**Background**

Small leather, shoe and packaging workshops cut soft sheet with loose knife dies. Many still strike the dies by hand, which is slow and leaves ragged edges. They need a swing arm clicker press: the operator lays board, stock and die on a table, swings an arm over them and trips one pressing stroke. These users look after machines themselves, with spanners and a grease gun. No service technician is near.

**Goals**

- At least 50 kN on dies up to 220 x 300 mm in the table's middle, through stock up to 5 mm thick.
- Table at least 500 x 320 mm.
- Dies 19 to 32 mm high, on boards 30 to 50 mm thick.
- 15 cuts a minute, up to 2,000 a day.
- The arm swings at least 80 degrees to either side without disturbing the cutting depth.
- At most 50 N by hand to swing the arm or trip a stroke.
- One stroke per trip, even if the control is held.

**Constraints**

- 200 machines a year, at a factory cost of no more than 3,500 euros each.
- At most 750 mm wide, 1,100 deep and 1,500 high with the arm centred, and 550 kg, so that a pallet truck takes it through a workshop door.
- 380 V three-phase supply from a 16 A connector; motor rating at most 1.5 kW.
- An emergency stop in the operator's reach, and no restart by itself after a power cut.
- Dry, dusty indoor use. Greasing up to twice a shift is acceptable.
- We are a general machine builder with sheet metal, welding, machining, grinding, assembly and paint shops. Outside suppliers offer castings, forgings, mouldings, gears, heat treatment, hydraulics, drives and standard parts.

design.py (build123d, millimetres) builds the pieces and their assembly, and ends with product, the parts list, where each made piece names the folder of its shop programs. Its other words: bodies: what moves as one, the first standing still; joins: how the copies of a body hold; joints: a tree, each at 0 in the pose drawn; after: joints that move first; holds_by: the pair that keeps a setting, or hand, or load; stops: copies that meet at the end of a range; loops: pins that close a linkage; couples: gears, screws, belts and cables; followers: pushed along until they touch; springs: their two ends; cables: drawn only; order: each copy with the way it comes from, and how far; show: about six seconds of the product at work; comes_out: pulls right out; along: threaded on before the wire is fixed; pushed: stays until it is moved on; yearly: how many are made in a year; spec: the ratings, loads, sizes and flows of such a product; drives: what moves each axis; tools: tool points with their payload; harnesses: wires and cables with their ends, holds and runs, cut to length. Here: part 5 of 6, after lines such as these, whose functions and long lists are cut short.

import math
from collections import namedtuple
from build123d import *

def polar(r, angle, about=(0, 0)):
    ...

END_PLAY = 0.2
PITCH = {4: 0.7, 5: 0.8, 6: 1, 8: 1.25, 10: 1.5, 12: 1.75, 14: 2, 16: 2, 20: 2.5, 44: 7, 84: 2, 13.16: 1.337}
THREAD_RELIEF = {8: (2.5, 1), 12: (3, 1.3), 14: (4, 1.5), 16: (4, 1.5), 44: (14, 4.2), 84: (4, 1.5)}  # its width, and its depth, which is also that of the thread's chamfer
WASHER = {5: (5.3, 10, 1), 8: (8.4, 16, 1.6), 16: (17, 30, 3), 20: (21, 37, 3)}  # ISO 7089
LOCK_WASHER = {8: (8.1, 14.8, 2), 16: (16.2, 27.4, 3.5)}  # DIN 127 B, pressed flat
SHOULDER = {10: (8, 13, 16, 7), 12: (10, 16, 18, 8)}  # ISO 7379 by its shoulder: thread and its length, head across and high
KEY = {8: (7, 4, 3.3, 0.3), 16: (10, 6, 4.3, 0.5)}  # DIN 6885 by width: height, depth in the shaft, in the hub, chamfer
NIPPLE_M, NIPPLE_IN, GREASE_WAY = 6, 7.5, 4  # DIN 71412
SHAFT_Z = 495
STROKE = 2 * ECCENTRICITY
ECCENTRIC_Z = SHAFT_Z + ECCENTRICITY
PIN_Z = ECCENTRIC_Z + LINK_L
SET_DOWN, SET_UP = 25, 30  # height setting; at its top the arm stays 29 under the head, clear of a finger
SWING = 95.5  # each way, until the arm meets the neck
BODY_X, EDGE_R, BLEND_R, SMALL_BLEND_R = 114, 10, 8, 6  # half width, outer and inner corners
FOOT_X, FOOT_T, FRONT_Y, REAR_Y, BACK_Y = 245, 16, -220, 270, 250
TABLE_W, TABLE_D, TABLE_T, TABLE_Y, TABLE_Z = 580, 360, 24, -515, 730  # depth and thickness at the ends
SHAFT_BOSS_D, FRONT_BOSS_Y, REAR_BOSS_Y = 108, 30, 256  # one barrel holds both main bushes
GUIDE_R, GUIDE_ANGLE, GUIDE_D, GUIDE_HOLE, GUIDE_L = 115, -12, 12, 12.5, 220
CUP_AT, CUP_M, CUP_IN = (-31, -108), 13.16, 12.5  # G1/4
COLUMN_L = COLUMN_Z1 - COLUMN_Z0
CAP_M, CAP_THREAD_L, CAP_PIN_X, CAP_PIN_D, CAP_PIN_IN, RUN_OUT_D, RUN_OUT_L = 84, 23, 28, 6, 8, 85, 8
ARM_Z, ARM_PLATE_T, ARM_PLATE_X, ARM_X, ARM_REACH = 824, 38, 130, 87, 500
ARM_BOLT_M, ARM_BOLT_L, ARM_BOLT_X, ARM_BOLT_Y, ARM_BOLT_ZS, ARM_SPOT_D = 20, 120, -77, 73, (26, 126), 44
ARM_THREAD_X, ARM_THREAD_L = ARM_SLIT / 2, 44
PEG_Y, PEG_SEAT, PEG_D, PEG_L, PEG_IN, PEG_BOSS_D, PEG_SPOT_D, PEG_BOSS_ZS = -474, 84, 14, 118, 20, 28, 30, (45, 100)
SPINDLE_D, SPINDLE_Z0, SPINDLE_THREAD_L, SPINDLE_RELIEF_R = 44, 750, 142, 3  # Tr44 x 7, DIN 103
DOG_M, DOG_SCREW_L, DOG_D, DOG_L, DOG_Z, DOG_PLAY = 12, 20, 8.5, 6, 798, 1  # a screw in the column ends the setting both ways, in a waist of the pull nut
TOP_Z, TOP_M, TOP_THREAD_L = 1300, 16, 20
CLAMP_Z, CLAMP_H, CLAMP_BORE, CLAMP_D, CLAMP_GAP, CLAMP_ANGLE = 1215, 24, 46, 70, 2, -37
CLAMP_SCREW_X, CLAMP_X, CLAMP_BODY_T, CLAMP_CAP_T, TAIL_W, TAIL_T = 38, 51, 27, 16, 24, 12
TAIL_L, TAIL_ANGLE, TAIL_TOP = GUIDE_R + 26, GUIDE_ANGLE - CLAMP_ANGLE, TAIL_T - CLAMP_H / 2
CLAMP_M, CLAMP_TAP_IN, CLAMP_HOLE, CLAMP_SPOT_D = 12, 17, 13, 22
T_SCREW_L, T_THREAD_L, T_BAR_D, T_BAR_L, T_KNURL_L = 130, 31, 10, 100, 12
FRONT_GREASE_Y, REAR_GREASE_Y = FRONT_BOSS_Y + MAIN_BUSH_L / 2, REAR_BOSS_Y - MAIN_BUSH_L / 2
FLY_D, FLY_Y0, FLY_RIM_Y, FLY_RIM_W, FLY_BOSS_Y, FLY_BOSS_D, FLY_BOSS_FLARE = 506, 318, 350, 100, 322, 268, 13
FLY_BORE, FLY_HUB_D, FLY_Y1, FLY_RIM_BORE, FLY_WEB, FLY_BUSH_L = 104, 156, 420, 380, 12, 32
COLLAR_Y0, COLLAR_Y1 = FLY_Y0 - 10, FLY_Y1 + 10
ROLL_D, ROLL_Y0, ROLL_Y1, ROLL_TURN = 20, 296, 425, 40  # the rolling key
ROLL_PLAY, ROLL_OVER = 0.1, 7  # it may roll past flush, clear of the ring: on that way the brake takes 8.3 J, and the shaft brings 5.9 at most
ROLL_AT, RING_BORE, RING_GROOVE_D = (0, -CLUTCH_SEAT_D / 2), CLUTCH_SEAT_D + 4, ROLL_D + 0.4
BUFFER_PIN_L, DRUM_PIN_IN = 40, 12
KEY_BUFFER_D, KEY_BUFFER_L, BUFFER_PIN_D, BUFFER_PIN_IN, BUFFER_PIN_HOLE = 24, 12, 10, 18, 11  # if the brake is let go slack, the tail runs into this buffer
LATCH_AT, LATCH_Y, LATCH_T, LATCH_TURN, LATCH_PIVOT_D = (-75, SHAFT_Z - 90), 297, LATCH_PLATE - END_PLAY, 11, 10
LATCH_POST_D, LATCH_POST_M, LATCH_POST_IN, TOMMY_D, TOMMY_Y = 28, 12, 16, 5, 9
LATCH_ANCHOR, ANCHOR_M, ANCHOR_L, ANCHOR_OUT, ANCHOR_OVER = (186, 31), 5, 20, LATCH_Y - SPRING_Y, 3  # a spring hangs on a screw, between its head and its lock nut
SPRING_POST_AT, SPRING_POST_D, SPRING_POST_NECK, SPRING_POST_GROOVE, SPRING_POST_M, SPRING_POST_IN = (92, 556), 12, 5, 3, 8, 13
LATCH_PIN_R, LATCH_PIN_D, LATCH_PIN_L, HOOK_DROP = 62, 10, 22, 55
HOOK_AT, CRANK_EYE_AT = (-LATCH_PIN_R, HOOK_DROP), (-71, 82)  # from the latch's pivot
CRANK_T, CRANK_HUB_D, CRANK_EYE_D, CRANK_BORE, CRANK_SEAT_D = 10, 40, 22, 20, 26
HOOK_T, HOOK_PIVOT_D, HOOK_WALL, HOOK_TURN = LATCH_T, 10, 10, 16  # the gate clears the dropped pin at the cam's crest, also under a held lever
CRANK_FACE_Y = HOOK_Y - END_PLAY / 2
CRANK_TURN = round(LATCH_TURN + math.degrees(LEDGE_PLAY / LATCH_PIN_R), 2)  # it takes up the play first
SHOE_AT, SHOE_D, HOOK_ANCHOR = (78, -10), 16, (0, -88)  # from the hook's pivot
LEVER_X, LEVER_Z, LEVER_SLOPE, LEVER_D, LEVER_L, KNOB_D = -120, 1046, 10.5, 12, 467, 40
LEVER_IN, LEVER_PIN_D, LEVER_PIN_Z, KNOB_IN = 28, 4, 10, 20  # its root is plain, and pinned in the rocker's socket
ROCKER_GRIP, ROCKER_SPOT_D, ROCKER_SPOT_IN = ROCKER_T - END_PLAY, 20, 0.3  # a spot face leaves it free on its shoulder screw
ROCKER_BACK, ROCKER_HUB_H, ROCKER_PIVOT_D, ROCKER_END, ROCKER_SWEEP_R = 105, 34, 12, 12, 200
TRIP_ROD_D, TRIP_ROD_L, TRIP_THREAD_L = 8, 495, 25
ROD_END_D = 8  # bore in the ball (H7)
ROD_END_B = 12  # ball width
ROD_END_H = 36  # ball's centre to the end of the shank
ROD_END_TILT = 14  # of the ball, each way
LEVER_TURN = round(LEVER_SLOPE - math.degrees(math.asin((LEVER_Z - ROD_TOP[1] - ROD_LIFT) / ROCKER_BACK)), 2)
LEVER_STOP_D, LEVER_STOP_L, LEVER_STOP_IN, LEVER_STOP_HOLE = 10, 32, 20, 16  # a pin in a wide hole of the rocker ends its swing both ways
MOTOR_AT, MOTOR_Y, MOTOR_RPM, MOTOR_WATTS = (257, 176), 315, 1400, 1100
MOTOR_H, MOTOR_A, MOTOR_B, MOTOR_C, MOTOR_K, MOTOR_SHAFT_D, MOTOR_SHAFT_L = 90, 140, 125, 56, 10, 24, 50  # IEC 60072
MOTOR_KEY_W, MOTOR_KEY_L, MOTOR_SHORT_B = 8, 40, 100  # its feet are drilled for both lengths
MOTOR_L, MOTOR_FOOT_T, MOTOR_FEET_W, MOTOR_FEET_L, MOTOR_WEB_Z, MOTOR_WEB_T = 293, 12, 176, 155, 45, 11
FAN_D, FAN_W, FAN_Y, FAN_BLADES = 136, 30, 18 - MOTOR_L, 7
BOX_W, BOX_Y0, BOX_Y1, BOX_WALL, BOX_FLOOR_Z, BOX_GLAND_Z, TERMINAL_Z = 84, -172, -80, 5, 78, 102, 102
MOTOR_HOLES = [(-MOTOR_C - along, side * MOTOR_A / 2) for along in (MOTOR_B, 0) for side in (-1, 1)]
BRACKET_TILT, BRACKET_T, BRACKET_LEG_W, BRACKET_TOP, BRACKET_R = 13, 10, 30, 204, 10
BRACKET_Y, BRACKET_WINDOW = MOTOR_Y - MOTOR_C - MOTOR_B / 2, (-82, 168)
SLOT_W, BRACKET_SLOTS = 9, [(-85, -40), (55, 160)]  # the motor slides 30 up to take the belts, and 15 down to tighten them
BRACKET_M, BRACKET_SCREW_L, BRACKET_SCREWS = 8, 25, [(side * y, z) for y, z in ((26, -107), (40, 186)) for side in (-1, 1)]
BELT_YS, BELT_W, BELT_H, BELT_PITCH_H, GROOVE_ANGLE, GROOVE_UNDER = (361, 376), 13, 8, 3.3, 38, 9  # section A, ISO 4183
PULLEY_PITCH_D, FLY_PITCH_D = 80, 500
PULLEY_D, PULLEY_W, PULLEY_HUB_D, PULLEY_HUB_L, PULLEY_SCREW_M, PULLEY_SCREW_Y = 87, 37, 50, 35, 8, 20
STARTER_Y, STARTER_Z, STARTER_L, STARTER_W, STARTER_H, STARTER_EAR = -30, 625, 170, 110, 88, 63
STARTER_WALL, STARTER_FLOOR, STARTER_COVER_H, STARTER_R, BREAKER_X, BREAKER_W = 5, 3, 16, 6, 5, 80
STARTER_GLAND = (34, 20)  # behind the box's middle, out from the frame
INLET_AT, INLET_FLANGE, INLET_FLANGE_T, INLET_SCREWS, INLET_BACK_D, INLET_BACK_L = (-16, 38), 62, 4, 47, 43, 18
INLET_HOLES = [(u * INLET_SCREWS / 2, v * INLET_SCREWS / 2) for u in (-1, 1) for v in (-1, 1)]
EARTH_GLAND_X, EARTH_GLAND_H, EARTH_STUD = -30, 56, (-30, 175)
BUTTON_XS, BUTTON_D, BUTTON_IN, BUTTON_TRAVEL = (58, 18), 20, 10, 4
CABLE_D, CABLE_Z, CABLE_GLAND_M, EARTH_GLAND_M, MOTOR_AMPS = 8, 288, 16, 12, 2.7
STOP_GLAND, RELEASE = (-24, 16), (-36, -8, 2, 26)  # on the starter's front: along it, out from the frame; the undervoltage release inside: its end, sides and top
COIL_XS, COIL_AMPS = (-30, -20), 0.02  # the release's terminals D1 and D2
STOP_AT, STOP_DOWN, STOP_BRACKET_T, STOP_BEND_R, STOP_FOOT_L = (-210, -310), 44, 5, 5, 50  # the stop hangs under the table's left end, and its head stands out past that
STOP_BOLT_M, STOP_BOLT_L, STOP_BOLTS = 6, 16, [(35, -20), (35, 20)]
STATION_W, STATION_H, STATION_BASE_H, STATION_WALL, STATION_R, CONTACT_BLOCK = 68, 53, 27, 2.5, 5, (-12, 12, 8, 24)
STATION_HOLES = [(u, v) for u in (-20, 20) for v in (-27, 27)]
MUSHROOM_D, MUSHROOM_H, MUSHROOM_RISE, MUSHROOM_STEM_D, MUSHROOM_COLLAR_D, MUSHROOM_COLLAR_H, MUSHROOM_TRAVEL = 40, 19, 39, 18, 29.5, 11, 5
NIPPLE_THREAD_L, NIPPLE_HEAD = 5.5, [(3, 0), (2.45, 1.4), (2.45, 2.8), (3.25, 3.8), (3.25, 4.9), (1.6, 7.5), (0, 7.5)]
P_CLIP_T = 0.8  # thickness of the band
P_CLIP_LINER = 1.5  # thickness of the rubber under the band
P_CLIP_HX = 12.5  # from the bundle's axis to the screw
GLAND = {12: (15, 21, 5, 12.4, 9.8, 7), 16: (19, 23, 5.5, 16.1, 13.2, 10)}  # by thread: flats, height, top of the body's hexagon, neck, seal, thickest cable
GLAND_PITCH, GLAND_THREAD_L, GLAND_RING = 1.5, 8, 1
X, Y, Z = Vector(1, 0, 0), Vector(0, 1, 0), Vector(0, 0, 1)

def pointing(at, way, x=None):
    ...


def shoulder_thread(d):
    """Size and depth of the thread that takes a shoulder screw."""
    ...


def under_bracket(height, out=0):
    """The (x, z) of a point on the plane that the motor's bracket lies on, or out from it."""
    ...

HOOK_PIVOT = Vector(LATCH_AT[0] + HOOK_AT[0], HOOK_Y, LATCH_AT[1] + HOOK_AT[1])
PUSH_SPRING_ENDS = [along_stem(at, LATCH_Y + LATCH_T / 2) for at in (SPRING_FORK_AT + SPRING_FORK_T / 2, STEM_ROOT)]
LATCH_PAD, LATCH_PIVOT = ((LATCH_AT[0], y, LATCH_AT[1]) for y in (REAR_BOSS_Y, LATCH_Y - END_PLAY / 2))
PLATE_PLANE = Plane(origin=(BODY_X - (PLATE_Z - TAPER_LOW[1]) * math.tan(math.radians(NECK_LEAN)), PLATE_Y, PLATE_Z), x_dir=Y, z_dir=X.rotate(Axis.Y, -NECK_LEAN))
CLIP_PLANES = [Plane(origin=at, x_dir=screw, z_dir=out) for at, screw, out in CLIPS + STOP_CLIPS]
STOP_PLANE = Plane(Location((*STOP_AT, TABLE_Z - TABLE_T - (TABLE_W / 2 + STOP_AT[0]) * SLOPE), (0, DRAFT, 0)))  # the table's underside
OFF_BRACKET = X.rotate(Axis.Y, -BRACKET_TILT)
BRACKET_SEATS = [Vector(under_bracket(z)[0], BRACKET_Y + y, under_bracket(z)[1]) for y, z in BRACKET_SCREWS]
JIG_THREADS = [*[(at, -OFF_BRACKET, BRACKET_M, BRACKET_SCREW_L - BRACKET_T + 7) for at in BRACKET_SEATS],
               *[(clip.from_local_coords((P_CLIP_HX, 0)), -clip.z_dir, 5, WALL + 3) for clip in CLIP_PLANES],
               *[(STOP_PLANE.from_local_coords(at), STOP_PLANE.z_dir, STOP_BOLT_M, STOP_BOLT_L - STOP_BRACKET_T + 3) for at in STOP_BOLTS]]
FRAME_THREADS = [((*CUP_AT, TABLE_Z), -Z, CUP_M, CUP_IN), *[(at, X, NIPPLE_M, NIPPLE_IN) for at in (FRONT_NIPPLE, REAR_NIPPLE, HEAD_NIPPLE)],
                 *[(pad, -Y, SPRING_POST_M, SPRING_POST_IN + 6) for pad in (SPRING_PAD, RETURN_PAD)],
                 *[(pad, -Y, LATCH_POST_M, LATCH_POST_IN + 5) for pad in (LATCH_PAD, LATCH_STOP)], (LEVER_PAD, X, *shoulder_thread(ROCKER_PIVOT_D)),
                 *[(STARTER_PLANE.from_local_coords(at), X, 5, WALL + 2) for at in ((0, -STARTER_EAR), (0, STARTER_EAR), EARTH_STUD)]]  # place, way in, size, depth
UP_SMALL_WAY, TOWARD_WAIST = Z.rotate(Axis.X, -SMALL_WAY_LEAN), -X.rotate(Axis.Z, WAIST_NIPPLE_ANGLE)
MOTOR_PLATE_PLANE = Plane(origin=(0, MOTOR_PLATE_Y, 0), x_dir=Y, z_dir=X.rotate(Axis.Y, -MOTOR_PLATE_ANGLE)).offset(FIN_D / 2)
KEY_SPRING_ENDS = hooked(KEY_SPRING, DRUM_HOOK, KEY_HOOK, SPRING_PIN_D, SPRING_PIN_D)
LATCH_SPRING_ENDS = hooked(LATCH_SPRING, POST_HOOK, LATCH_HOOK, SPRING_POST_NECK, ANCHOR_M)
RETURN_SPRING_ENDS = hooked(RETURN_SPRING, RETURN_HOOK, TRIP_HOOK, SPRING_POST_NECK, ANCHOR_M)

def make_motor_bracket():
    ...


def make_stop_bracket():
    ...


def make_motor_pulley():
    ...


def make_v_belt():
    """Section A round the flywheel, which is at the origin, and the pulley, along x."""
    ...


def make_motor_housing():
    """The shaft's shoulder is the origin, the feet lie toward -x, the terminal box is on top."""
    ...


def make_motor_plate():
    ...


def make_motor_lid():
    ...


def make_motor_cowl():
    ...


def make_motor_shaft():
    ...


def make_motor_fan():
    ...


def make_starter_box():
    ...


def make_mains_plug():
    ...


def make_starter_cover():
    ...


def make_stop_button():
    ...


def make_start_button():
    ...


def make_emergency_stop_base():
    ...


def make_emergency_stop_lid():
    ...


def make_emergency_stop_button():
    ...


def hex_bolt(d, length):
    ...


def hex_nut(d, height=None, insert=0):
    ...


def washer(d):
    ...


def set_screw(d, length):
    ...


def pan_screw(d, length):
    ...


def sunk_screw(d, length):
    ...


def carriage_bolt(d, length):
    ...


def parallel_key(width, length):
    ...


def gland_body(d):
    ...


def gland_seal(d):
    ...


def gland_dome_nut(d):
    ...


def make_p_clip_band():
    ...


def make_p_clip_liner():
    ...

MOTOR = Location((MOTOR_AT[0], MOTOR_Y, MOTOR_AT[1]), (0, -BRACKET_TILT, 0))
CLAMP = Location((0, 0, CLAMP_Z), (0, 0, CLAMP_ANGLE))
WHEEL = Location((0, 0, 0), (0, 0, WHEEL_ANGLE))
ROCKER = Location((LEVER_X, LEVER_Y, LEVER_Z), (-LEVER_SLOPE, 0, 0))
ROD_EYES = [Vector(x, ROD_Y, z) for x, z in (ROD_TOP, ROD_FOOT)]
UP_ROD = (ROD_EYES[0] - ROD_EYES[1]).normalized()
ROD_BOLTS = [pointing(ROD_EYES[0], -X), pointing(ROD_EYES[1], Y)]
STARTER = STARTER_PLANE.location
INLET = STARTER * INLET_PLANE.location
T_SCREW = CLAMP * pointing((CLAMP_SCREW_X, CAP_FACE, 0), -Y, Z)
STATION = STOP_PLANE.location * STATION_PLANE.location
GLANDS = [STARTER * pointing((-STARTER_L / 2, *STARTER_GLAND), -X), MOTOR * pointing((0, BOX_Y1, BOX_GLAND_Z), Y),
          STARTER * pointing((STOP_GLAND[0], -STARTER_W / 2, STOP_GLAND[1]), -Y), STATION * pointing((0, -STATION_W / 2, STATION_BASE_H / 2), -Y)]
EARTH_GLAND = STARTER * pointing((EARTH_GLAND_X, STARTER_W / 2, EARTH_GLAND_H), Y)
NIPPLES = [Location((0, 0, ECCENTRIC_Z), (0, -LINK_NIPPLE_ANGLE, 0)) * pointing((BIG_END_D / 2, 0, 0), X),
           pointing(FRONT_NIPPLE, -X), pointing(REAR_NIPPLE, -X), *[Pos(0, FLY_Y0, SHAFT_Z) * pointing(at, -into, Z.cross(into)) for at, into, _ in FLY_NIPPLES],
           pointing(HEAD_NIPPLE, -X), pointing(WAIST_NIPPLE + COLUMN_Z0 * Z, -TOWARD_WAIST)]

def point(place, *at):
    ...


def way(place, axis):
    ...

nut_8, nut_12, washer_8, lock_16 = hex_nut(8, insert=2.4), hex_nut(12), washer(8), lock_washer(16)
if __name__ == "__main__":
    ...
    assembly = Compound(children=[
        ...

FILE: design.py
        *[place * Pos(0, 0, ROD_END_B / 2 + LOCK_WASHER[8][2]) * hex_bolt(8, 25) for place in ROD_BOLTS],  # Rod end bolt

        MOTOR * Pos(-MOTOR_H, BRACKET_Y - MOTOR_Y, 0) * make_motor_bracket(),  # Motor bracket-1
        *[pointing(at + OFF_BRACKET * BRACKET_T, OFF_BRACKET) * sunk_screw(BRACKET_M, BRACKET_SCREW_L) for at in BRACKET_SEATS],  # Bracket screw
        *[MOTOR * pointing((-MOTOR_H - BRACKET_T, *at), -X, Z) * carriage_bolt(8, 40) for at in MOTOR_HOLES],  # Motor bolt
        *[MOTOR * pointing((MOTOR_FOOT_T - MOTOR_H, *at), X) * washer_8 for at in MOTOR_HOLES],  # Washer M8
        *[MOTOR * pointing((MOTOR_FOOT_T - MOTOR_H + WASHER[8][2], *at), X) * nut_8 for at in MOTOR_HOLES],  # Nut M8
        MOTOR * make_motor_housing(),  # Motor housing-1
        MOTOR * make_motor_lid(),  # Motor terminal lid-1
        MOTOR * MOTOR_PLATE_PLANE.location * make_motor_plate(),  # Motor plate-1
        MOTOR * Pos(0, -MOTOR_L, 0) * make_motor_cowl(),  # Motor cowl-1
        MOTOR * make_motor_shaft(),  # Motor shaft-1
        MOTOR * Pos(0, FAN_Y, 0) * make_motor_fan(),  # Motor fan-1
        MOTOR * pointing((0, MOTOR_SHAFT_L / 2, MOTOR_SHAFT_D / 2 - KEY[MOTOR_KEY_W][1]), Z, Y) * parallel_key(MOTOR_KEY_W, MOTOR_KEY_L),  # Pulley key-1
        MOTOR * make_motor_pulley(),  # Motor pulley-1
        MOTOR * Pos(0, PULLEY_SCREW_Y, MOTOR_SHAFT_D / 2 + KEY[MOTOR_KEY_W][0] - KEY[MOTOR_KEY_W][1] + 10) * set_screw(PULLEY_SCREW_M, 10),  # Pulley set screw-1
        *[pointing((0, y, SHAFT_Z), -Y, (MOTOR_AT[0], 0, MOTOR_AT[1] - SHAFT_Z)) * make_v_belt() for y in BELT_YS],  # V-belt

        STARTER * make_starter_box(),  # Starter box-1
        STARTER * Pos(0, 0, STARTER_H - STARTER_COVER_H) * make_starter_cover(),  # Starter cover-1
        STARTER * Pos(BUTTON_XS[0], 0, STARTER_H) * make_stop_button(),  # Stop button-1
        STARTER * Pos(BUTTON_XS[1], 0, STARTER_H) * make_start_button(),  # Start button-1
        STOP_PLANE.location * make_stop_bracket(),  # Stop bracket-1
        *[STOP_PLANE.location * pointing((*at, -STOP_BRACKET_T), -Z) * hex_bolt(STOP_BOLT_M, STOP_BOLT_L) for at in STOP_BOLTS],  # Stop bracket bolt
        STATION * make_emergency_stop_base(),  # Emergency stop base-1
        STATION * make_emergency_stop_lid(),  # Emergency stop lid-1
        STATION * Pos(0, 0, STATION_H) * make_emergency_stop_button(),  # Emergency stop button-1
        *[STATION * Pos(*at, STATION_WALL) * pan_screw(4, 8) for at in STATION_HOLES],  # Screw M4
        INLET * make_mains_plug(),  # Mains plug-1
        *[INLET * Pos(*at, INLET_FLANGE_T) * pan_screw(4, 16) for at in INLET_HOLES],  # Inlet screw
        *[INLET * pointing((*at, -STARTER_WALL), -Z) * hex_nut(4, insert=1.8) for at in INLET_HOLES],  # Inlet nut
        STARTER * Pos(*EARTH_STUD) * washer(5),  # Earth lock washer-1
        STARTER * Pos(*EARTH_STUD, WASHER[5][2]) * pan_screw(5, 10),  # Earth stud-1
        *[STARTER * Pos(0, y, STARTER_FLOOR) * pan_screw(5, 12) for y in (-STARTER_EAR, STARTER_EAR)],  # Screw M5
        *[plane.location * Pos(P_CLIP_HX, 0, 1.8) * pan_screw(5, 12) for plane in CLIP_PLANES],  # Screw M5
        *[plane.location * make_p_clip_band() for plane in CLIP_PLANES],  # P-clip band
        *[plane.location * make_p_clip_liner() for plane in CLIP_PLANES],  # P-clip liner
        *[place * gland_body(CABLE_GLAND_M) for place in GLANDS],  # Cable gland body
        *[place * gland_seal(CABLE_GLAND_M) for place in GLANDS],  # Cable gland seal
        *[place * gland_dome_nut(CABLE_GLAND_M) for place in GLANDS],  # Cable gland dome nut
        EARTH_GLAND * gland_body(EARTH_GLAND_M),  # Earth gland body-1
        EARTH_GLAND * gland_seal(EARTH_GLAND_M),  # Earth gland seal-1
        EARTH_GLAND * gland_dome_nut(EARTH_GLAND_M),  # Earth gland dome nut-1
    ])


# ---------------------------------------------------------------- product

GREEN, YELLOW, GREY = "#3f9f88 paint", "#d2b022 paint", "#6f7e8a paint"
IRON, STRONG_IRON, DUCTILE, MILD, C45, BRONZE = "cast iron", "cast iron GJL-300", "ductile iron GJS-600", "mild steel S235", "steel C45", "bronze CuSn12"
ALLOY = "alloy steel 42CrMo4"  # its bar and tube are bought quenched and tempered, at about 30 HRC
MOTOR_NAME = "IEC foot motor 90S/L B3, 1.1 kW, 1400 rpm, three-phase 380 V 2.7 A, cast iron, terminal box at the side"
STARTER_NAME = "enclosed manual motor starter switch 380 V 3-pole, 2.5 to 4 A thermal and magnetic breaker, undervoltage release 380 V, mushroom stop, IP55"
STATION_NAME = "emergency stop station, 40 mm mushroom, twist release, 1 NC contact 400 V 3 A, IP65"
CLIP_NAME = "P-clip 8 mm, band 12 wide, rubber-lined steel, M5"
BELT_RATIO = FLY_PITCH_D / PULLEY_PITCH_D
FLY_SPEED = MOTOR_RPM * 6 / BELT_RATIO  # degrees a second
FLY_TORQUE = 0.95 * MOTOR_WATTS / math.radians(FLY_SPEED)  # N m from the motor; the cut itself is made on the flywheel's 890 J
WHEEL_TURN = 360 / PITCH[SPINDLE_D]  # degrees a millimetre


def made(name, material, finish, **more):
    return {name: {"folder": name.lower().replace(" ", "_").replace("-", "_"), "material": material, "finish": finish, **more}}


def bought(name, what, material, finish, grams, **more):
    return {name: {"bought": what, "material": material, "finish": finish, "grams": grams, **more}}


def thread(male, d, start, end, pitch=None):
    start, end = ((0, 0, at) if isinstance(at, (int, float)) else tuple(at) for at in (start, end))
    return {"male": male, "d": d, "pitch": pitch or PITCH[d], "from": start, "to": end}


def stud_thread(d, length):
    return thread(True, d, -THREAD_RELIEF[d][0] * Y, -length * Y)


def through_thread(d, at, thickness):
    """In a plate that lies across Y."""
    return thread(False, d, (at[0], 0, at[1]), (at[0], thickness, at[1]))


def copies(name, *numbers):
    return [f"{name}-{n}" for n in numbers]


def one(*names):
    return [f"{name}-1" for name in names]


def gland(n, name="Cable gland"):
    return [f"{name} {part}-{n}" for part in ("body", "seal", "dome nut")]


def bought_gland(name, d, thinnest, grams):
    what = f"cable gland M{d} x {GLAND_PITCH}, cable {thinnest} to {GLAND[d][5]} mm, nylon, IP68"
    return {**bought(f"{name} body", what, "pa6", "light grey", grams[0], threads=[thread(True, d, GLAND_RING, GLAND_RING - GLAND_THREAD_L, GLAND_PITCH)]),
            **bought(f"{name} seal", what, "rubber", "black", grams[1]),
            **bought(f"{name} dome nut", what, "pa6", "light grey", grams[2])}


def bought_shoulder_screw(name, d, grip, grams):
    size, length = SHOULDER[d][:2]
    return bought(name, f"shoulder screw {d} x {grip + END_PLAY:g}, M{size}, ISO 7379, 12.9", "alloy steel 12.9", "blackened steel", grams, threads=[thread(True, size, 0, -length)])


def bought_dowel(name, d, length, grams):
    return bought(name, f"hardened dowel pin ISO 8734, {d} m6 x {length}", "bearing steel 100Cr6", "ground steel", grams)


def clips(*numbers):
    return copies("P-clip band", *numbers) + copies("P-clip liner", *numbers)


def cable_holds(gland_numbers, clip_numbers):
    return {**{f"g{n}": {"by": f"Cable gland seal-{n}", "at": point(GLANDS[n - 1], 0, 0, GLAND[CABLE_GLAND_M][1] / 2), "along": way(GLANDS[n - 1], Z)} for n in gland_numbers},
            **{f"c{n}": {"by": f"P-clip liner-{n}", "at": point(CLIP_PLANES[n - 1].location, 0, 0, CLIP_H), "along": CLIP_PLANES[n - 1].y_dir} for n in clip_numbers}}


def put(what, side=None, travel=40, **more):
    step = {"put": [what] if isinstance(what, str) else what, **more}
    return step if side is None else {**step, "from": tuple(side), "travel": travel}


def running(steps):
    wheel = shaft = 0
    for degrees, engaged, moves in steps:
        wheel, shaft = wheel + degrees, shaft + (degrees if engaged else 0)
        yield {"move": {"flywheel": wheel, "crank": shaft, **moves}, "seconds": round(degrees / 360, 2), "steady": True}


def thrust_bearing(name, kind, size, grams):
    what, steel = f"thrust {kind} bearing {size}", "bearing steel 100Cr6"
    return {**bought(f"{name} housing washer", what, steel, "ground steel", grams[0]),
            **bought(f"{name} {kind}s", what, f"{steel} {kind}s in a cage", "bright steel", grams[1]),
            **bought(f"{name} shaft washer", what, steel, "ground steel", grams[2])}


OFF_CLAMP, UP_LEVER = way(CLAMP, -Y), way(ROCKER, -Y)
CLIP_H = P_CLIP_T + P_CLIP_LINER + CABLE_D / 2
ROUND_CORNER = [(-BODY_X - CLIP_H, REAR_Y - CLIP_H, CABLE_Z + 12), (CLIP_H - BODY_X, REAR_Y + CLIP_H, CABLE_Z + 6)]
TIE_X, TIE_Z = under_bracket(BRACKET_SLOTS[1][1] - 26, BRACKET_T / 2)
DIE_AT = (0, TABLE_Y + TABLE_D / 2)
MOTOR_SOLE = point(MOTOR, -MOTOR_H, -MOTOR_C - MOTOR_B / 2, 0)
GUIDE_IN_TAIL = polar(GUIDE_R, TAIL_ANGLE)

product = {
    "name": "Mechanical swing arm clicker press, 6 t",
    "yearly": 200,
    "pieces": {
        **made("Frame", STRONG_IRON, GREEN, threads=[thread(False, d, at, Vector(at) + into * depth) for at, into, d, depth in FRAME_THREADS + JIG_THREADS]),
        **made("Rating plate", "aluminium 5052-H32", "dark grey paint"),
        **made("Main bush", BRONZE, "bronze"),
        **made("Eccentric shaft", ALLOY, "ground steel"),
        **made("Link", DUCTILE, YELLOW),
        **made("Big end bush", BRONZE, "bronze"),
        **made("Small end bush", "bronze CuAl10", "bronze"),
        **made("Link pin", "case-hardening steel 16MnCr5", "ground steel"),
        **made("Pull nut", DUCTILE, "steel"),
        **made("Column", C45, GREEN, threads=[thread(False, CAP_M, COLUMN_L, COLUMN_L - CAP_THREAD_L)]),
        **made("Column cap", IRON, GREEN, threads=[thread(True, CAP_M, -THREAD_RELIEF[CAP_M][0], -CAP_THREAD_L)]),
        **made("Bearing seat", C45, "steel"),
        **made("Swing arm", STRONG_IRON, GREEN, threads=[thread(False, PEG_D, (0, PEG_Y, PEG_SEAT), (0, PEG_Y, PEG_SEAT - PEG_IN - 4)),
                                                         *[thread(False, ARM_BOLT_M, *[(ARM_THREAD_X + depth, ARM_BOLT_Y, z) for depth in (0, ARM_THREAD_L)]) for z in ARM_BOLT_ZS]]),
        **made("Swing peg", MILD, GREEN, threads=[thread(True, PEG_D, 0, PEG_IN + 16)]),
        **made("Spindle", C45, GREEN, threads=[thread(True, TOP_M, TOP_Z - SPINDLE_Z0 - TOP_THREAD_L, TOP_Z - SPINDLE_Z0)]),
        **made("Handwheel", IRON, "steel", inside=YELLOW),
        **made("Clamp body", MILD, GREEN, threads=[thread(False, GUIDE_D, (*GUIDE_IN_TAIL, -CLAMP_H / 2), (*GUIDE_IN_TAIL, TAIL_TOP)),
                                                   *[thread(False, CLAMP_M, (x, CLAMP_GAP / 2, 0), (x, CLAMP_GAP / 2 + CLAMP_TAP_IN, 0)) for x in (-CLAMP_SCREW_X, CLAMP_SCREW_X)]]),
        **made("Clamp cap", MILD, GREEN),
        **made("T-screw", ALLOY, GREEN, threads=[thread(True, CLAMP_M, -T_THREAD_L, -4)]),
        **made("T-bar", MILD, GREEN),
        **made("Guide rod", ALLOY, GREEN, threads=[thread(True, GUIDE_D, GUIDE_L - 28, GUIDE_L)]),
        **made("Flywheel", IRON, YELLOW),
        **made("Flywheel bush", BRONZE, "bronze"),
        **made("Clutch ring", ALLOY, "ground steel"),
        **made("Clutch collar", ALLOY, "steel"),
        **made("End plate", MILD, "blackened steel"),
        **made("Rolling key", ALLOY, "ground steel"),
        **made("Key spring", "spring steel", "blackened steel"),
        **made("Brake drum", DUCTILE, "steel"),
        **made("Brake band", MILD, "blackened steel"),
        **made("Brake post", C45, "blackened steel"),
        **made("Brake spring", "spring steel", "blackened steel"),
        **made("Latch", C45, "blackened steel", threads=[through_thread(ANCHOR_M, LATCH_ANCHOR, LATCH_T)]),
        **made("Latch post", C45, "blackened steel", threads=[stud_thread(LATCH_POST_M, LATCH_POST_IN),
                                                              thread(False, SHOULDER[LATCH_PIVOT_D][0], *[(LATCH_PIVOT[1] - REAR_BOSS_Y - depth) * Y for depth in (0, shoulder_thread(LATCH_PIVOT_D)[1])])]),
        **made("Latch spring", "spring steel", "blackened steel"),
        **made("Spring post", MILD, "blackened steel", threads=[stud_thread(SPRING_POST_M, SPRING_POST_IN)]),
        **made("Trip rocker", MILD, GREEN),
        **made("Hand lever", ALLOY, GREEN, threads=[thread(True, LEVER_D, LEVER_L - KNOB_IN, LEVER_L)]),
        **made("Trip rod", MILD, GREEN, threads=[thread(True, TRIP_ROD_D, 0, TRIP_THREAD_L), thread(True, TRIP_ROD_D, TRIP_ROD_L - TRIP_THREAD_L, TRIP_ROD_L)]),
        **made("Motor bracket", MILD, GREEN),
        **made("Motor pulley", IRON, "blackened steel"),
        **made("Trip hook", C45, "blackened steel", threads=[through_thread(ANCHOR_M, HOOK_ANCHOR, HOOK_T)]),
        **made("Knock-off cam", C45, "blackened steel"),
        **made("Trip crank", MILD, "blackened steel", threads=[through_thread(ROD_END_D, at, CRANK_T) for at in (HOOK_AT, CRANK_EYE_AT)]),
        **made("Crank bush", BRONZE, "bronze"),
        **made("Return spring", "spring steel", "blackened steel"),
        **made("End shim", "steel DC01", "steel"),
        **made("Latch stop pin", C45, "blackened steel", threads=[stud_thread(LATCH_POST_M, LATCH_POST_IN)]),
        **made("Latch push spring", "spring steel", "blackened steel"),
        **made("Spring fork", C45, "blackened steel"),
        **made("Stop bracket", MILD, GREEN),

        **bought("Motor housing", MOTOR_NAME, IRON, GREY, 21700, threads=[thread(False, CABLE_GLAND_M, (0, BOX_Y1, BOX_GLAND_Z), (0, BOX_Y1 - BOX_WALL, BOX_GLAND_Z), GLAND_PITCH)]),
        **bought("Motor terminal lid", MOTOR_NAME, "aluminium", GREY, 200),
        **bought("Motor cowl", MOTOR_NAME, "mild steel", GREY, 500),
        **bought("Motor shaft", MOTOR_NAME, C45, "steel", 1500),
        **bought("Motor fan", MOTOR_NAME, "PP", "black plastic", 60),
        **bought("Motor plate", MOTOR_NAME, "aluminium", "aluminium", 3),
        **bought("V-belt", "V-belt A71, 13 x 8, inside length 1803", "rubber", "black rubber", 196),
        **bought("Column wiper", "press-in wiper ring 110 x 120 x 7/10, NBR lip in a steel case", "rubber NBR", "black rubber", 44),
        **thrust_bearing("Main thrust", "roller", "81209, 45 x 73 x 20", (105, 85, 110)),
        **thrust_bearing("Lift thrust", "ball", "51107, 35 x 52 x 12", (31.1, 21, 31.9)),
        **bought("Thrust shim", "shim washer DIN 988, 35 x 45 x 1", "steel DC01", "bright steel", 4.9),
        **bought("O-ring", "O-ring 60 x 2.5, NBR 80", "rubber NBR", "black rubber", 1.2),
        **bought("Height stop screw", "set screw with dog point ISO 4028, M12 x 20, 45H", "alloy steel 12.9", "blackened steel", 11, threads=[thread(True, DOG_M, 0, DOG_L - DOG_SCREW_L)]),
        **bought("Brake lining", "woven brake lining strip 22 x 4", "phenolic laminate", "dark brown", 40),
        **bought("Rod end", "female rod end M8, right-hand, bore 8, 10 kN", "zinc steel", "zinc steel", 33, threads=[thread(False, TRIP_ROD_D, -ROD_END_H, 16 - ROD_END_H)]),
        **bought("Rod end ball", "female rod end M8, right-hand, bore 8, 10 kN", "bearing steel", "chrome", 10),
        **bought("Ball knob", "ball knob 40 mm, M12, red", "phenolic plastic", "#d8352c plastic", 43, threads=[thread(False, LEVER_D, 0, KNOB_IN + 1)]),
        **bought("Grease nipple", "grease nipple M6, DIN 71412 A, straight", "zinc steel", "zinc steel", 3, threads=[thread(True, NIPPLE_M, -NIPPLE_THREAD_L, 0)]),
        **bought("Angled nipple", "grease nipple M6, DIN 71412 B, 45 degrees", "zinc steel", GREEN, 6, threads=[thread(True, NIPPLE_M, -NIPPLE_THREAD_L, 0)]),
        **bought("Grease cup", "screw-down grease cup DIN 3411, G1/4", "zinc steel", "chrome", 70, threads=[thread(True, CUP_M, -10, 0)]),
        **bought("Drive stud", "round head grooved pin ISO 8746 2.5 x 6", "zinc steel", "zinc steel", 0.4),
        **bought("Handwheel key", "parallel key DIN6885 A 8 x 7 x 50, steel C45", C45, "bright steel", 21),
        **bought("Pulley key", "parallel key DIN6885 A 8 x 7 x 40, steel C45", C45, "bright steel", 17),
        **bought("Short key", "parallel key DIN6885 A 16 x 10 x 32, steel C45", C45, "bright steel", 36),
        **bought("Long key", "parallel key DIN6885 A 16 x 10 x 63, steel C45", C45, "bright steel", 75),
        **bought("Starter box", STARTER_NAME, "PC V0", "light grey plastic", 600, threads=[thread(False, CABLE_GLAND_M, *[(depth - STARTER_L / 2, *STARTER_GLAND) for depth in (0, STARTER_WALL)], GLAND_PITCH),
                 thread(False, EARTH_GLAND_M, *[(EARTH_GLAND_X, STARTER_W / 2 - depth, EARTH_GLAND_H) for depth in (0, STARTER_WALL)], GLAND_PITCH),
                 thread(False, CABLE_GLAND_M, *[(STOP_GLAND[0], depth - STARTER_W / 2, STOP_GLAND[1]) for depth in (0, STARTER_WALL)], GLAND_PITCH)]),
        **bought("Starter cover", STARTER_NAME, "PC V0", "yellow plastic", 90),
        **bought("Stop button", STARTER_NAME, "PC V0", "red plastic", 15),
        **bought("Start button", STARTER_NAME, "PC V0", "black plastic", 5),
        **bought("Emergency stop base", STATION_NAME, "PC V0", "light grey plastic", 75,
                 threads=[thread(False, CABLE_GLAND_M, *[(0, depth - STATION_W / 2, STATION_BASE_H / 2) for depth in (0, STARTER_WALL)], GLAND_PITCH)]),
        **bought("Emergency stop lid", STATION_NAME, "PC V0", "yellow plastic", 55),
        **bought("Emergency stop button", STATION_NAME, "PC V0", "red plastic", 20),
        **bought("Mains plug", "panel-mounted mains plug (appliance inlet) IEC 60309, 16 A, 400 V, 3P+E, IP44", "PA6", "red plastic", 95),
        **bought_gland("Cable gland", CABLE_GLAND_M, 4.5, (3.3, 1, 2.1)),
        **bought_gland("Earth gland", EARTH_GLAND_M, 3.5, (2, 0.6, 1.3)),
        **bought("P-clip band", CLIP_NAME, "zinc steel", "zinc steel", 4.9),
        **bought("P-clip liner", CLIP_NAME, "rubber", "black rubber", 0.9),
        **bought_shoulder_screw("Latch pivot", LATCH_PIVOT_D, LATCH_T, 20),
        **bought_shoulder_screw("Rocker pivot", ROCKER_PIVOT_D, ROCKER_GRIP, 40),
        "Arm bolt": {"bought": "ISO4017 M20x120", "finish": GREEN},  # class 8.8, 400 N m; either one holds the arm up against the column's shoulder, which takes the cut
        "Arm washer": {"bought": "ISO7089 M20", "finish": GREEN},
        "Stop bracket bolt": {"bought": "ISO4017 M6x16"},
        "Screw M4": {"bought": "ISO7045 M4x8"},
        "Clamp bolt": {"bought": "ISO4017 M12x30", "finish": GREEN},
        "Bracket screw": {"bought": "ISO10642 M8x25", "finish": GREEN},
        "Cam screw": {"bought": "ISO10642 M5x20"},
        "Anchor screw": {"bought": "ISO4762 M5x20"},
        "Inlet screw": {"bought": "ISO7045 M4x16"},
        "End bolt": {"bought": "ISO4017 M16x35"},
        "Brake bolt": {"bought": "ISO4017 M8x110"},  # the nut starts on it with the spring free
        **bought("Brake washer", "large washer ISO 7093, 8.4 x 24 x 2", "zinc steel", "zinc steel", 6.2),
        **bought("Motor bolt", "carriage bolt M8 x 40, DIN 603, class 4.6, zinc plated", "zinc steel", "zinc steel", 20, threads=[thread(True, 8, -40, -18)]),
        "Rod end bolt": {"bought": "ISO4017 M8x25"},
        "Screw M5": {"bought": "ISO7045 M5x12"},
        "Earth stud": {"bought": "ISO7045 M5x10"},
        **bought("Earth lock washer", "serrated lock washer DIN 6798 A 5.3", "zinc steel", "zinc steel", 0.4),
        "Cap set screw": {"bought": "ISO4026 M8x16"},
        "Grease way plug": {"bought": "ISO4026 M5x5"},
        "Pulley set screw": {"bought": "ISO4026 M8x10"},
        "Brake nut": {"bought": "ISO7040 M8"},
        "Thin nut M8": {"bought": "ISO4035 M8"},
        "Inlet nut": {"bought": "ISO10511 M4"},
        "Nut M5": {"bought": "ISO4032 M5"},
        "Nut M8": {"bought": "ISO7040 M8"},
        "Nut M16": {"bought": "ISO4032 M16", "finish": YELLOW},
        **{f"Nut M{d}": {"bought": f"ISO4032 M{d}", "finish": GREEN} for d in (12, 14)},
        **{f"Washer M{d}": {"bought": f"ISO7089 M{d}"} for d in (8, 16)},
        **bought("Lock washer M8", "spring lock washer M8, DIN 127 B, 8.1 x 14.8 x 2", "spring steel", "zinc steel", 1.9),
        **bought("Lock washer M16", "spring lock washer M16, DIN 127 B, 16.2 x 27.4 x 3.5", "spring steel", "zinc steel", 10),
        **bought("Spring pin", "grooved pin 4 x 16, round head, steel, ISO 8746", "mild steel", "zinc steel", 2),
        **bought_dowel("Buffer pin", BUFFER_PIN_D, BUFFER_PIN_L, 24),
        **bought("Key buffer", "polyurethane bush 10 x 24 x 12, 90 Shore A", "rubber PU", "black rubber", 5.4),
        **bought_dowel("Latch pin", LATCH_PIN_D, LATCH_PIN_L, 13),
        **bought_dowel("Lever stop pin", LEVER_STOP_D, LEVER_STOP_L, 20),
        **bought("Latch buffer", "polyurethane bush 12 x 22 x 16, 90 Shore A", "rubber PU", "black rubber", 5),
        **bought("Lever pin", "slotted spring pin ISO 8752, 4 x 20", "spring steel", "blackened steel", 1.2),
    },
    "bodies": {
        "frame": one("Frame"),
        "rotor": one("Motor shaft", "Motor fan", "Motor pulley", "Pulley key", "Pulley set screw"),
        "flywheel": one("Flywheel", "Clutch ring", "Short key") + copies("Flywheel bush", 1, 2) + copies("Grease nipple", 4, 5),
        "shaft": one("Eccentric shaft", "Brake drum", "Long key", "End shim", "End plate", "End bolt", "Key spring", "Knock-off cam", "Buffer pin", "Key buffer")
                 + copies("Cam screw", 1, 2) + copies("Clutch collar", 1, 2) + ["Short key-2", "Lock washer M16-2", "Spring pin-2"],
        "rolling key": one("Rolling key", "Spring pin"),
        "link": one("Link", "Big end bush", "Small end bush") + ["Grease nipple-1", "Angled nipple-2"],
        "pull nut": one("Pull nut", "Link pin"),
        "clamp": one("Clamp body", "Clamp cap", "Clamp bolt", "Guide rod", "Nut M12"),
        "T-screw": one("T-screw", "T-bar"),
        "spindle": one("Spindle", "Handwheel", "Handwheel key", "Washer M16", "Lock washer M16", "Nut M16", "Main thrust shaft washer", "Thrust shim", "Lift thrust shaft washer"),
        "arm": one("Column", "Column cap", "Cap set screw", "Bearing seat", "Swing arm", "Swing peg", "Nut M14", "Angled nipple", "Main thrust housing washer", "Main thrust rollers", "Lift thrust housing washer", "Lift thrust balls",
                   "Grease way plug", "Height stop screw") + ["Grease nipple-7"] + copies("Arm bolt", 1, 2) + copies("Arm washer", 1, 2),
        "lever": one("Trip rocker", "Hand lever", "Lever pin", "Ball knob", "Rod end ball", "Rod end bolt", "Lock washer M8", "Washer M8"),
        "trip rod": one("Trip rod") + copies("Rod end", 1, 2) + copies("Thin nut M8", 1, 2),
        "trip crank": one("Trip crank", "Crank bush") + ["Latch pivot-2", "Rod end ball-2", "Rod end bolt-2", "Washer M8-2", "Lock washer M8-2"],
        "hook": one("Trip hook") + ["Anchor screw-2", "Nut M5-2"],
        "latch": one("Latch", "Latch pin", "Anchor screw", "Nut M5"),
        "stop button": one("Stop button"),
        "start button": one("Start button"),
        "emergency stop button": one("Emergency stop button"),
    },
    "joins": [
        *[[part, "Frame-1", "press"] for part in copies("Main bush", 1, 2) + copies("Drive stud", 1, 2, 3, 4) + one("Brake post", "Lever stop pin", "Spring fork", "Column wiper")],
        *[[part, "Link-1", "press"] for part in one("Big end bush", "Small end bush")],
        *[[part, "Flywheel-1", "press"] for part in copies("Flywheel bush", 1, 2) + one("Clutch ring")],
        *[[part, "Brake drum-1", "press"] for part in one("Buffer pin") + ["Spring pin-2"]],
        ["Crank bush-1", "Trip crank-1", "press"], ["Latch pin-1", "Latch-1", "press"], ["Link pin-1", "Pull nut-1", "press"],
        ["Spring pin-1", "Rolling key-1", "press"], ["T-bar-1", "T-screw-1", "press"], ["Lever pin-1", "Trip rocker-1", "press"], ["Lever pin-1", "Hand lever-1", "press"],
        ["Brake lining-1", "Brake band-1", "glue"], ["Latch buffer-1", "Latch stop pin-1", "glue"], ["Swing arm-1", "Column-1", "clamp"],
        ["Grease way plug-1", "Column-1", "glue"],  # thread locker holds and seals it under the sliding face
    ],
    "joints": [
        # The shaft runs in the frame's bushes, and the brake holds it until the latch lets the rolling key into the clutch ring.
        {"name": "crank", "type": "hinge", "on": "frame", "moves": "shaft", "at": (0, REAR_GREASE_Y, SHAFT_Z), "axis": Y, "after": {"trip": LEVER_TURN}, "holds_by": ["Brake lining-1", "Brake drum-1"]},
        # The flywheel idles on the shaft's collars; its angle is counted from the frame, as the belts turn it.
        {"name": "flywheel", "type": "hinge", "on": "frame", "moves": "flywheel", "at": (0, (FLY_Y0 + FLY_Y1) / 2, SHAFT_Z), "axis": Y},
        {"name": "motor", "type": "hinge", "on": "frame", "moves": "rotor", "at": MOTOR.position, "axis": Y},

        {"name": "clutch", "type": "hinge", "on": "shaft", "moves": "rolling key", "at": (0, COLLAR_Y0, SHAFT_Z + ROLL_AT[1]), "axis": Y, "range": [-ROLL_OVER, ROLL_TURN]},
        {"name": "link", "type": "hinge", "on": "shaft", "moves": "link", "at": (0, 0, ECCENTRIC_Z), "axis": Y},
        {"name": "stroke", "type": "slide", "on": "frame", "moves": "pull nut", "at": (0, 0, PIN_Z), "axis": Z, "range": [-STROKE, 0]},
        {"name": "height", "type": "slide", "on": "pull nut", "moves": "clamp", "at": (0, 0, CLAMP_Z), "axis": Z, "range": [-SET_DOWN, SET_UP]},
        {"name": "handwheel", "type": "hinge", "on": "clamp", "moves": "spindle", "at": (0, 0, CLAMP_Z), "axis": Z, "range": [-SET_DOWN * WHEEL_TURN, SET_UP * WHEEL_TURN],
         "after": {"lock": 180}, "holds_by": ["Clamp cap-1", "Handwheel-1"]},
        {"name": "lock", "type": "screw", "on": "clamp", "moves": "T-screw", "at": T_SCREW.position, "axis": OFF_CLAMP, "pitch": PITCH[12],
         "range": [0, 360 * math.ceil((T_THREAD_L - CLAMP_CAP_T - CLAMP_GAP) / PITCH[12])], "comes_out": True},
        {"name": "swing", "type": "hinge", "on": "clamp", "moves": "arm", "at": (0, 0, ARM_Z), "axis": Z, "range": [-SWING, SWING]},
        # The return spring lifts the lever against its stop pin, through hook, crank and rod.
        {"name": "trip", "type": "hinge", "on": "frame", "moves": "lever", "at": ROCKER.position, "axis": X, "range": [0, LEVER_TURN], "holds_by": ["Trip rocker-1", "Lever stop pin-1"]},
        {"name": "trip rod", "type": "ball", "on": "lever", "moves": "trip rod", "at": ROD_EYES[0], "axis": UP_ROD, "range": [-ROD_END_TILT, ROD_END_TILT]},
        {"name": "trip crank", "type": "hinge", "on": "frame", "moves": "trip crank", "at": (LATCH_AT[0], CRANK_FACE_Y, LATCH_AT[1]), "axis": Y, "range": [0, CRANK_TURN]},
        {"name": "hook", "type": "hinge", "on": "trip crank", "moves": "hook", "at": HOOK_PIVOT, "axis": Y, "range": [0, HOOK_TURN]},
        {"name": "latch", "type": "hinge", "on": "frame", "moves": "latch", "at": LATCH_PIVOT, "axis": Y, "range": [0, LATCH_TURN]},
        *[{"name": name, "type": "slide", "on": "frame", "moves": f"{name} button", "at": point(STARTER, x, 0, STARTER_H), "axis": X, "range": [0, BUTTON_TRAVEL]} for name, x in zip(("stop", "start"), BUTTON_XS)],
        {"name": "emergency stop", "type": "slide", "on": "frame", "moves": "emergency stop button", "at": point(STATION, 0, 0, STATION_H + MUSHROOM_COLLAR_H), "axis": way(STATION, -Z), "range": [0, MUSHROOM_TRAVEL]},
    ],
    "loops": [
        {"between": ["link", "pull nut"], "at": (0, 0, PIN_Z), "axis": Y},
        {"between": ["trip rod", "trip crank"], "type": "ball", "at": ROD_EYES[1], "axis": Y},
    ],
    "couples": [
        {"follows": "motor", "drive": "flywheel", "between": ["Motor pulley-1", "Flywheel-1"], "belt": "V-belt-1"},  # both belts drive, and are tightened by bolting the motor lower in its slots
        {"follows": "height", "drive": "handwheel", "ratio": 1 / WHEEL_TURN, "between": ["Pull nut-1", "Spindle-1"]},
    ],
    "followers": [
        {"joint": "hook", "between": ["Trip hook-1", "Knock-off cam-1"], "toward": -1},  # off the cam it leans on the latch's pin, and gets under it again only when the lever is let go
        {"joint": "latch", "between": ["Latch pin-1", "Trip hook-1"], "toward": -1},
        {"joint": "clutch", "between": ["Rolling key-1", "Latch-1", "Clutch ring-1"], "toward": 1},
        {"joint": "crank", "between": ["Rolling key-1", "Clutch ring-1"], "pushed": True},  # once it is rolled in, the flank of a groove drives the key, and the key the shaft
    ],
    "stops": [
        {"joint": "latch", "at": 0, "between": ["Latch-1", "Latch buffer-1"]},
        *[{"joint": "swing", "at": end, "between": ["Swing arm-1", "Frame-1"]} for end in (-SWING, SWING)],
        *[{"joint": "trip", "at": end, "between": ["Trip rocker-1", "Lever stop pin-1"]} for end in (0, LEVER_TURN)],
        *[{"joint": "height", "at": end, "between": ["Height stop screw-1", "Pull nut-1"]} for end in (-SET_DOWN, SET_UP)],
        {"joint": "clutch", "at": ROLL_TURN, "between": ["Rolling key-1", "Brake drum-1"]},
        {"joint": "clutch", "at": -ROLL_OVER, "between": ["Rolling key-1", "Key buffer-1"]},
    ],
    "springs": [
        {"copy": "Key spring-1", "from": ["shaft", KEY_SPRING_ENDS[0]], "to": ["rolling key", KEY_SPRING_ENDS[1]]},
        {"copy": "Latch spring-1", "from": ["frame", LATCH_SPRING_ENDS[0]], "to": ["latch", LATCH_SPRING_ENDS[1]]},
        {"copy": "Latch push spring-1", "from": ["frame", PUSH_SPRING_ENDS[0]], "to": ["latch", PUSH_SPRING_ENDS[1]]},
        {"copy": "Return spring-1", "from": ["frame", RETURN_SPRING_ENDS[0]], "to": ["hook", RETURN_SPRING_ENDS[1]]},
    ],
    "drives": [
        {"joint": "flywheel", "by": one("Motor housing", "Motor shaft"), "rated": round(FLY_TORQUE), "peak": round(2 * FLY_TORQUE), "speed": round(FLY_SPEED), "brake": False},
    ],
    "tools": [{"on": "Swing arm-1", "at": (*DIE_AT, ARM_Z), "payload_kg": 0},  # the die lies loose
              {"on": "Frame-1", "at": (*DIE_AT, TABLE_Z), "payload_kg": 25}],  # board, stock and die
    # Supply: 380 V, three phases and earth, 2.7 A, at the starter's 16 A inlet. The starter's breaker switches and
    # protects the motor, its mushroom button stops it, and one cable of 4 x 1.5 runs to the motor's terminals.
    # The 380 V coil of its undervoltage release lies in series with the emergency stop's closed contact: from L1 at the breaker's
    # line terminal out by a cable of 2 x 1.5, through the contact, back to D1, and from D2 to L2. That button, a broken cable
    # or a power cut trips the breaker, and it stays off until it is started again. The breaker's terminals take two wires each.
    # A lead from the starter's earth terminal bonds the frame. Clutch and brake are mechanical,
    # and work one way only: the phases are connected so that the flywheel turns clockwise, seen from the operator.
    "harnesses": [{
        "name": "Inlet and stop wiring", "after": "Screw M5-7",
        "ends": {"inlet": {"on": "Mains plug-1", "by": "ferrule", "at": point(INLET, 0, 0, -INLET_BACK_L), "out": Z, "row": Y, "pitch": 9},
                 "breaker": {"on": "Starter box-1", "by": "ferrule", "at": point(STARTER, BREAKER_X, *INLET_AT), "out": -Z, "row": Y, "pitch": 9},
                 **{name: {"on": "Starter box-1", "by": "ferrule", "at": point(STARTER, x, RELEASE[1], STOP_GLAND[1]), "out": -Y} for name, x in zip(("coil D1", "coil D2"), COIL_XS)},
                 "jacket": {"by": "strip", "at": point(GLANDS[2], 0, 0, -GLAND_THREAD_L - 2.5), "along": Y},
                 "contact": {"on": "Emergency stop base-1", "by": "ferrule", "at": point(STATION, 0, CONTACT_BLOCK[2], STATION_BASE_H / 2), "out": way(STATION, -Y), "row": Y, "pitch": 9}},
        "holds": cable_holds((3, 4), (6, 7)),
        "runs": [["inlet", 70, "breaker"], ["breaker", 51, "jacket"], ["coil D1", 34, "jacket"], ["breaker", 44, "coil D2"],
                 ["jacket", 22, "g3", 94, "c6", 93, "c7", 185, "g4", 49, "contact"]],
        "wires": [*[[net, f"inlet.{pin}", f"breaker.{pin}", f"1.5 mm2 {colour}", amps] for pin, (net, colour, amps) in enumerate(
                      [("L1", "brown", MOTOR_AMPS), ("L2", "black", MOTOR_AMPS), ("L3", "grey", MOTOR_AMPS), ("PE", "green-yellow", 0)], 1)],
                  ["L1", "breaker.1", "jacket.1", "1.5 mm2 brown", COIL_AMPS], ["COIL", "jacket.2", "coil D1.1", "1.5 mm2 black", COIL_AMPS],
                  ["L2", "coil D2.1", "breaker.2", "1.5 mm2 black", COIL_AMPS]],
        "cables": [{"kind": "2x1.5 cable", "d": CABLE_D, "from": "jacket", "to": "contact", "cores": [["L1", "1", "1", "brown", COIL_AMPS], ["COIL", "2", "2", "black", COIL_AMPS]]}],
    }, {
        "name": "Motor cable", "after": "Screw M5-7",
        "ends": {"starter": {"on": "Starter box-1", "by": "ferrule", "at": point(STARTER, BREAKER_X, 22, STARTER_GLAND[1]), "out": -Z, "row": Y, "pitch": 9},
                 "motor": {"on": "Motor housing-1", "by": "ring M4", "at": point(MOTOR, 0, BOX_Y0 + 24, TERMINAL_Z), "out": Y, "row": way(MOTOR, Z),
                           "pins": {pin: point(MOTOR, 14 * (k - 1.5), BOX_Y0 + 24, TERMINAL_Z) for k, pin in enumerate(("U1", "V1", "W1", "PE"))}}},
        "holds": {**cable_holds((1, 2), (1, 2, 3, 4, 5)),
                  "t1": {"tie": "Motor bracket-1", "at": (TIE_X, MOTOR_Y - MOTOR_C + (BRACKET_LEG_W + CABLE_D + 1) / 2, TIE_Z), "along": X}},
        "runs": [["starter", 101, "g1", 93, "c1", 135, "c2", 145, "c3", 140, *ROUND_CORNER, "c4", 104, "c5", 82, "t1", 130, "g2", 70, "motor"]],
        "cables": [{"kind": "4x1.5 cable", "d": CABLE_D, "from": "starter", "to": "motor",
                    "cores": [["U", "1", "U1", "brown", MOTOR_AMPS], ["V", "2", "V1", "black", MOTOR_AMPS], ["W", "3", "W1", "grey", MOTOR_AMPS], ["PE", "4", "PE", "green-yellow", 0]]}],
    }, {
        "name": "Earth lead", "after": "Screw M5-7",
        "ends": {"terminal": {"on": "Starter box-1", "by": "ferrule", "at": point(STARTER, EARTH_GLAND_X, STARTER_WALL - STARTER_W / 2, EARTH_GLAND_H), "out": Y},
                 "stud": {"on": "Earth stud-1", "by": "ring M5", "at": point(STARTER, *EARTH_STUD, WASHER[5][2]), "out": -Y, "row": -X}},
        "holds": {"g5": {"by": "Earth gland seal-1", "at": point(EARTH_GLAND, 0, 0, GLAND[EARTH_GLAND_M][1] / 2), "along": Y}},
        "runs": [["terminal", 115, "g5", 120, "stud"]],
        "wires": [["PE", "terminal.1", "stud.1", "6 mm2 green-yellow"]],
    }],
    "order": [
        put("Frame-1"),
        put("Rating plate-1", PLATE_PLANE.z_dir), put(copies("Drive stud", 1, 2, 3, 4), PLATE_PLANE.z_dir),
        {"group": "rear bush", "steps": [put("Main bush-2"), put("O-ring-1", Y)]},
        put("Main bush-1", -Y, 650), put("@rear bush", Y, 200), put(one("Brake post", "Spring fork", "Latch stop pin") + copies("Spring post", 1, 2), Y, 120), put("Lever stop pin-1", -X),
        put(one("Grease cup", "Column wiper"), Z), put(copies("Grease nipple", 2, 3, 6), -X, 100),
        {"group": "link", "steps": [
            put("Link-1"), put(one("Big end bush", "Small end bush"), -Y, 60), put("Grease nipple-1", way(NIPPLES[0], Z)),
            put("Angled nipple-2", path=[-8 * UP_SMALL_WAY, -40 * Y]), put("Pull nut-1", Z, 100), put("Link pin-1", -Y, 90)]},
        put("@link", turn={"at": (0, 0, 665), "axis": X, "angle": -8}, path=[-500 * Z.rotate(Axis.X, -8), -390 * Z]),  # it goes up aslant, through the bed's floor and past the front bearing
        put("Eccentric shaft-1", -Y, 960),
        {"group": "arm", "steps": [
            put("Swing arm-1"), put("Swing peg-1", Z), put("Nut M14-1", Z, 110),
            put(copies("Arm washer", 1, 2), -X, 60), put(copies("Arm bolt", 1, 2), -X, 150)]},
        put("@arm", path=[(0, 0, 45), (0, -400, 0)]),
        {"group": "column", "steps": [put("Column-1"), put("Grease way plug-1", X)]},
        put("@column", Z, 560),  # with its shoulder on the arm, the arm's bolts are tightened
        put("Height stop screw-1", path=[25 * Y, -200 * X]), put("Grease nipple-7", path=[-15 * TOWARD_WAIST, -200 * X]),
        put("Bearing seat-1", Z, 100),
        put(one("Main thrust housing washer", "Main thrust rollers", "Main thrust shaft washer"), Z, 100),
        put("Spindle-1", path=[17 * PITCH[SPINDLE_D] * Z, 320 * Z], lead=PITCH[SPINDLE_D], at=(0, 0, SPINDLE_Z0)),
        put("Thrust shim-1", Z, 180), put(one("Lift thrust shaft washer", "Lift thrust balls", "Lift thrust housing washer"), Z, 180),
        put("Column cap-1", Z, 170), put("Cap set screw-1", Y), put("Angled nipple-1", Z),
        put("Handwheel key-1", way(WHEEL, X)),
        {"group": "T-screw", "steps": [put("T-screw-1"), put("T-bar-1", Z, 70)]},
        {"group": "handwheel", "steps": [
            put("Handwheel-1"), put("Clamp body-1", -OFF_CLAMP, 170), put("Clamp cap-1", OFF_CLAMP, 170), put("Clamp bolt-1", OFF_CLAMP, 170),
            put("Guide rod-1", -Z), put("Nut M12-1", -Z, GUIDE_L)]},
        put("@handwheel", Z, 160), put("Washer M16-1", Z), put("Lock washer M16-1", Z), put("Nut M16-1", Z), put("@T-screw", OFF_CLAMP, 170),
        put("Long key-1", path=[(0, 0, 12), (0, 180, 0)]),
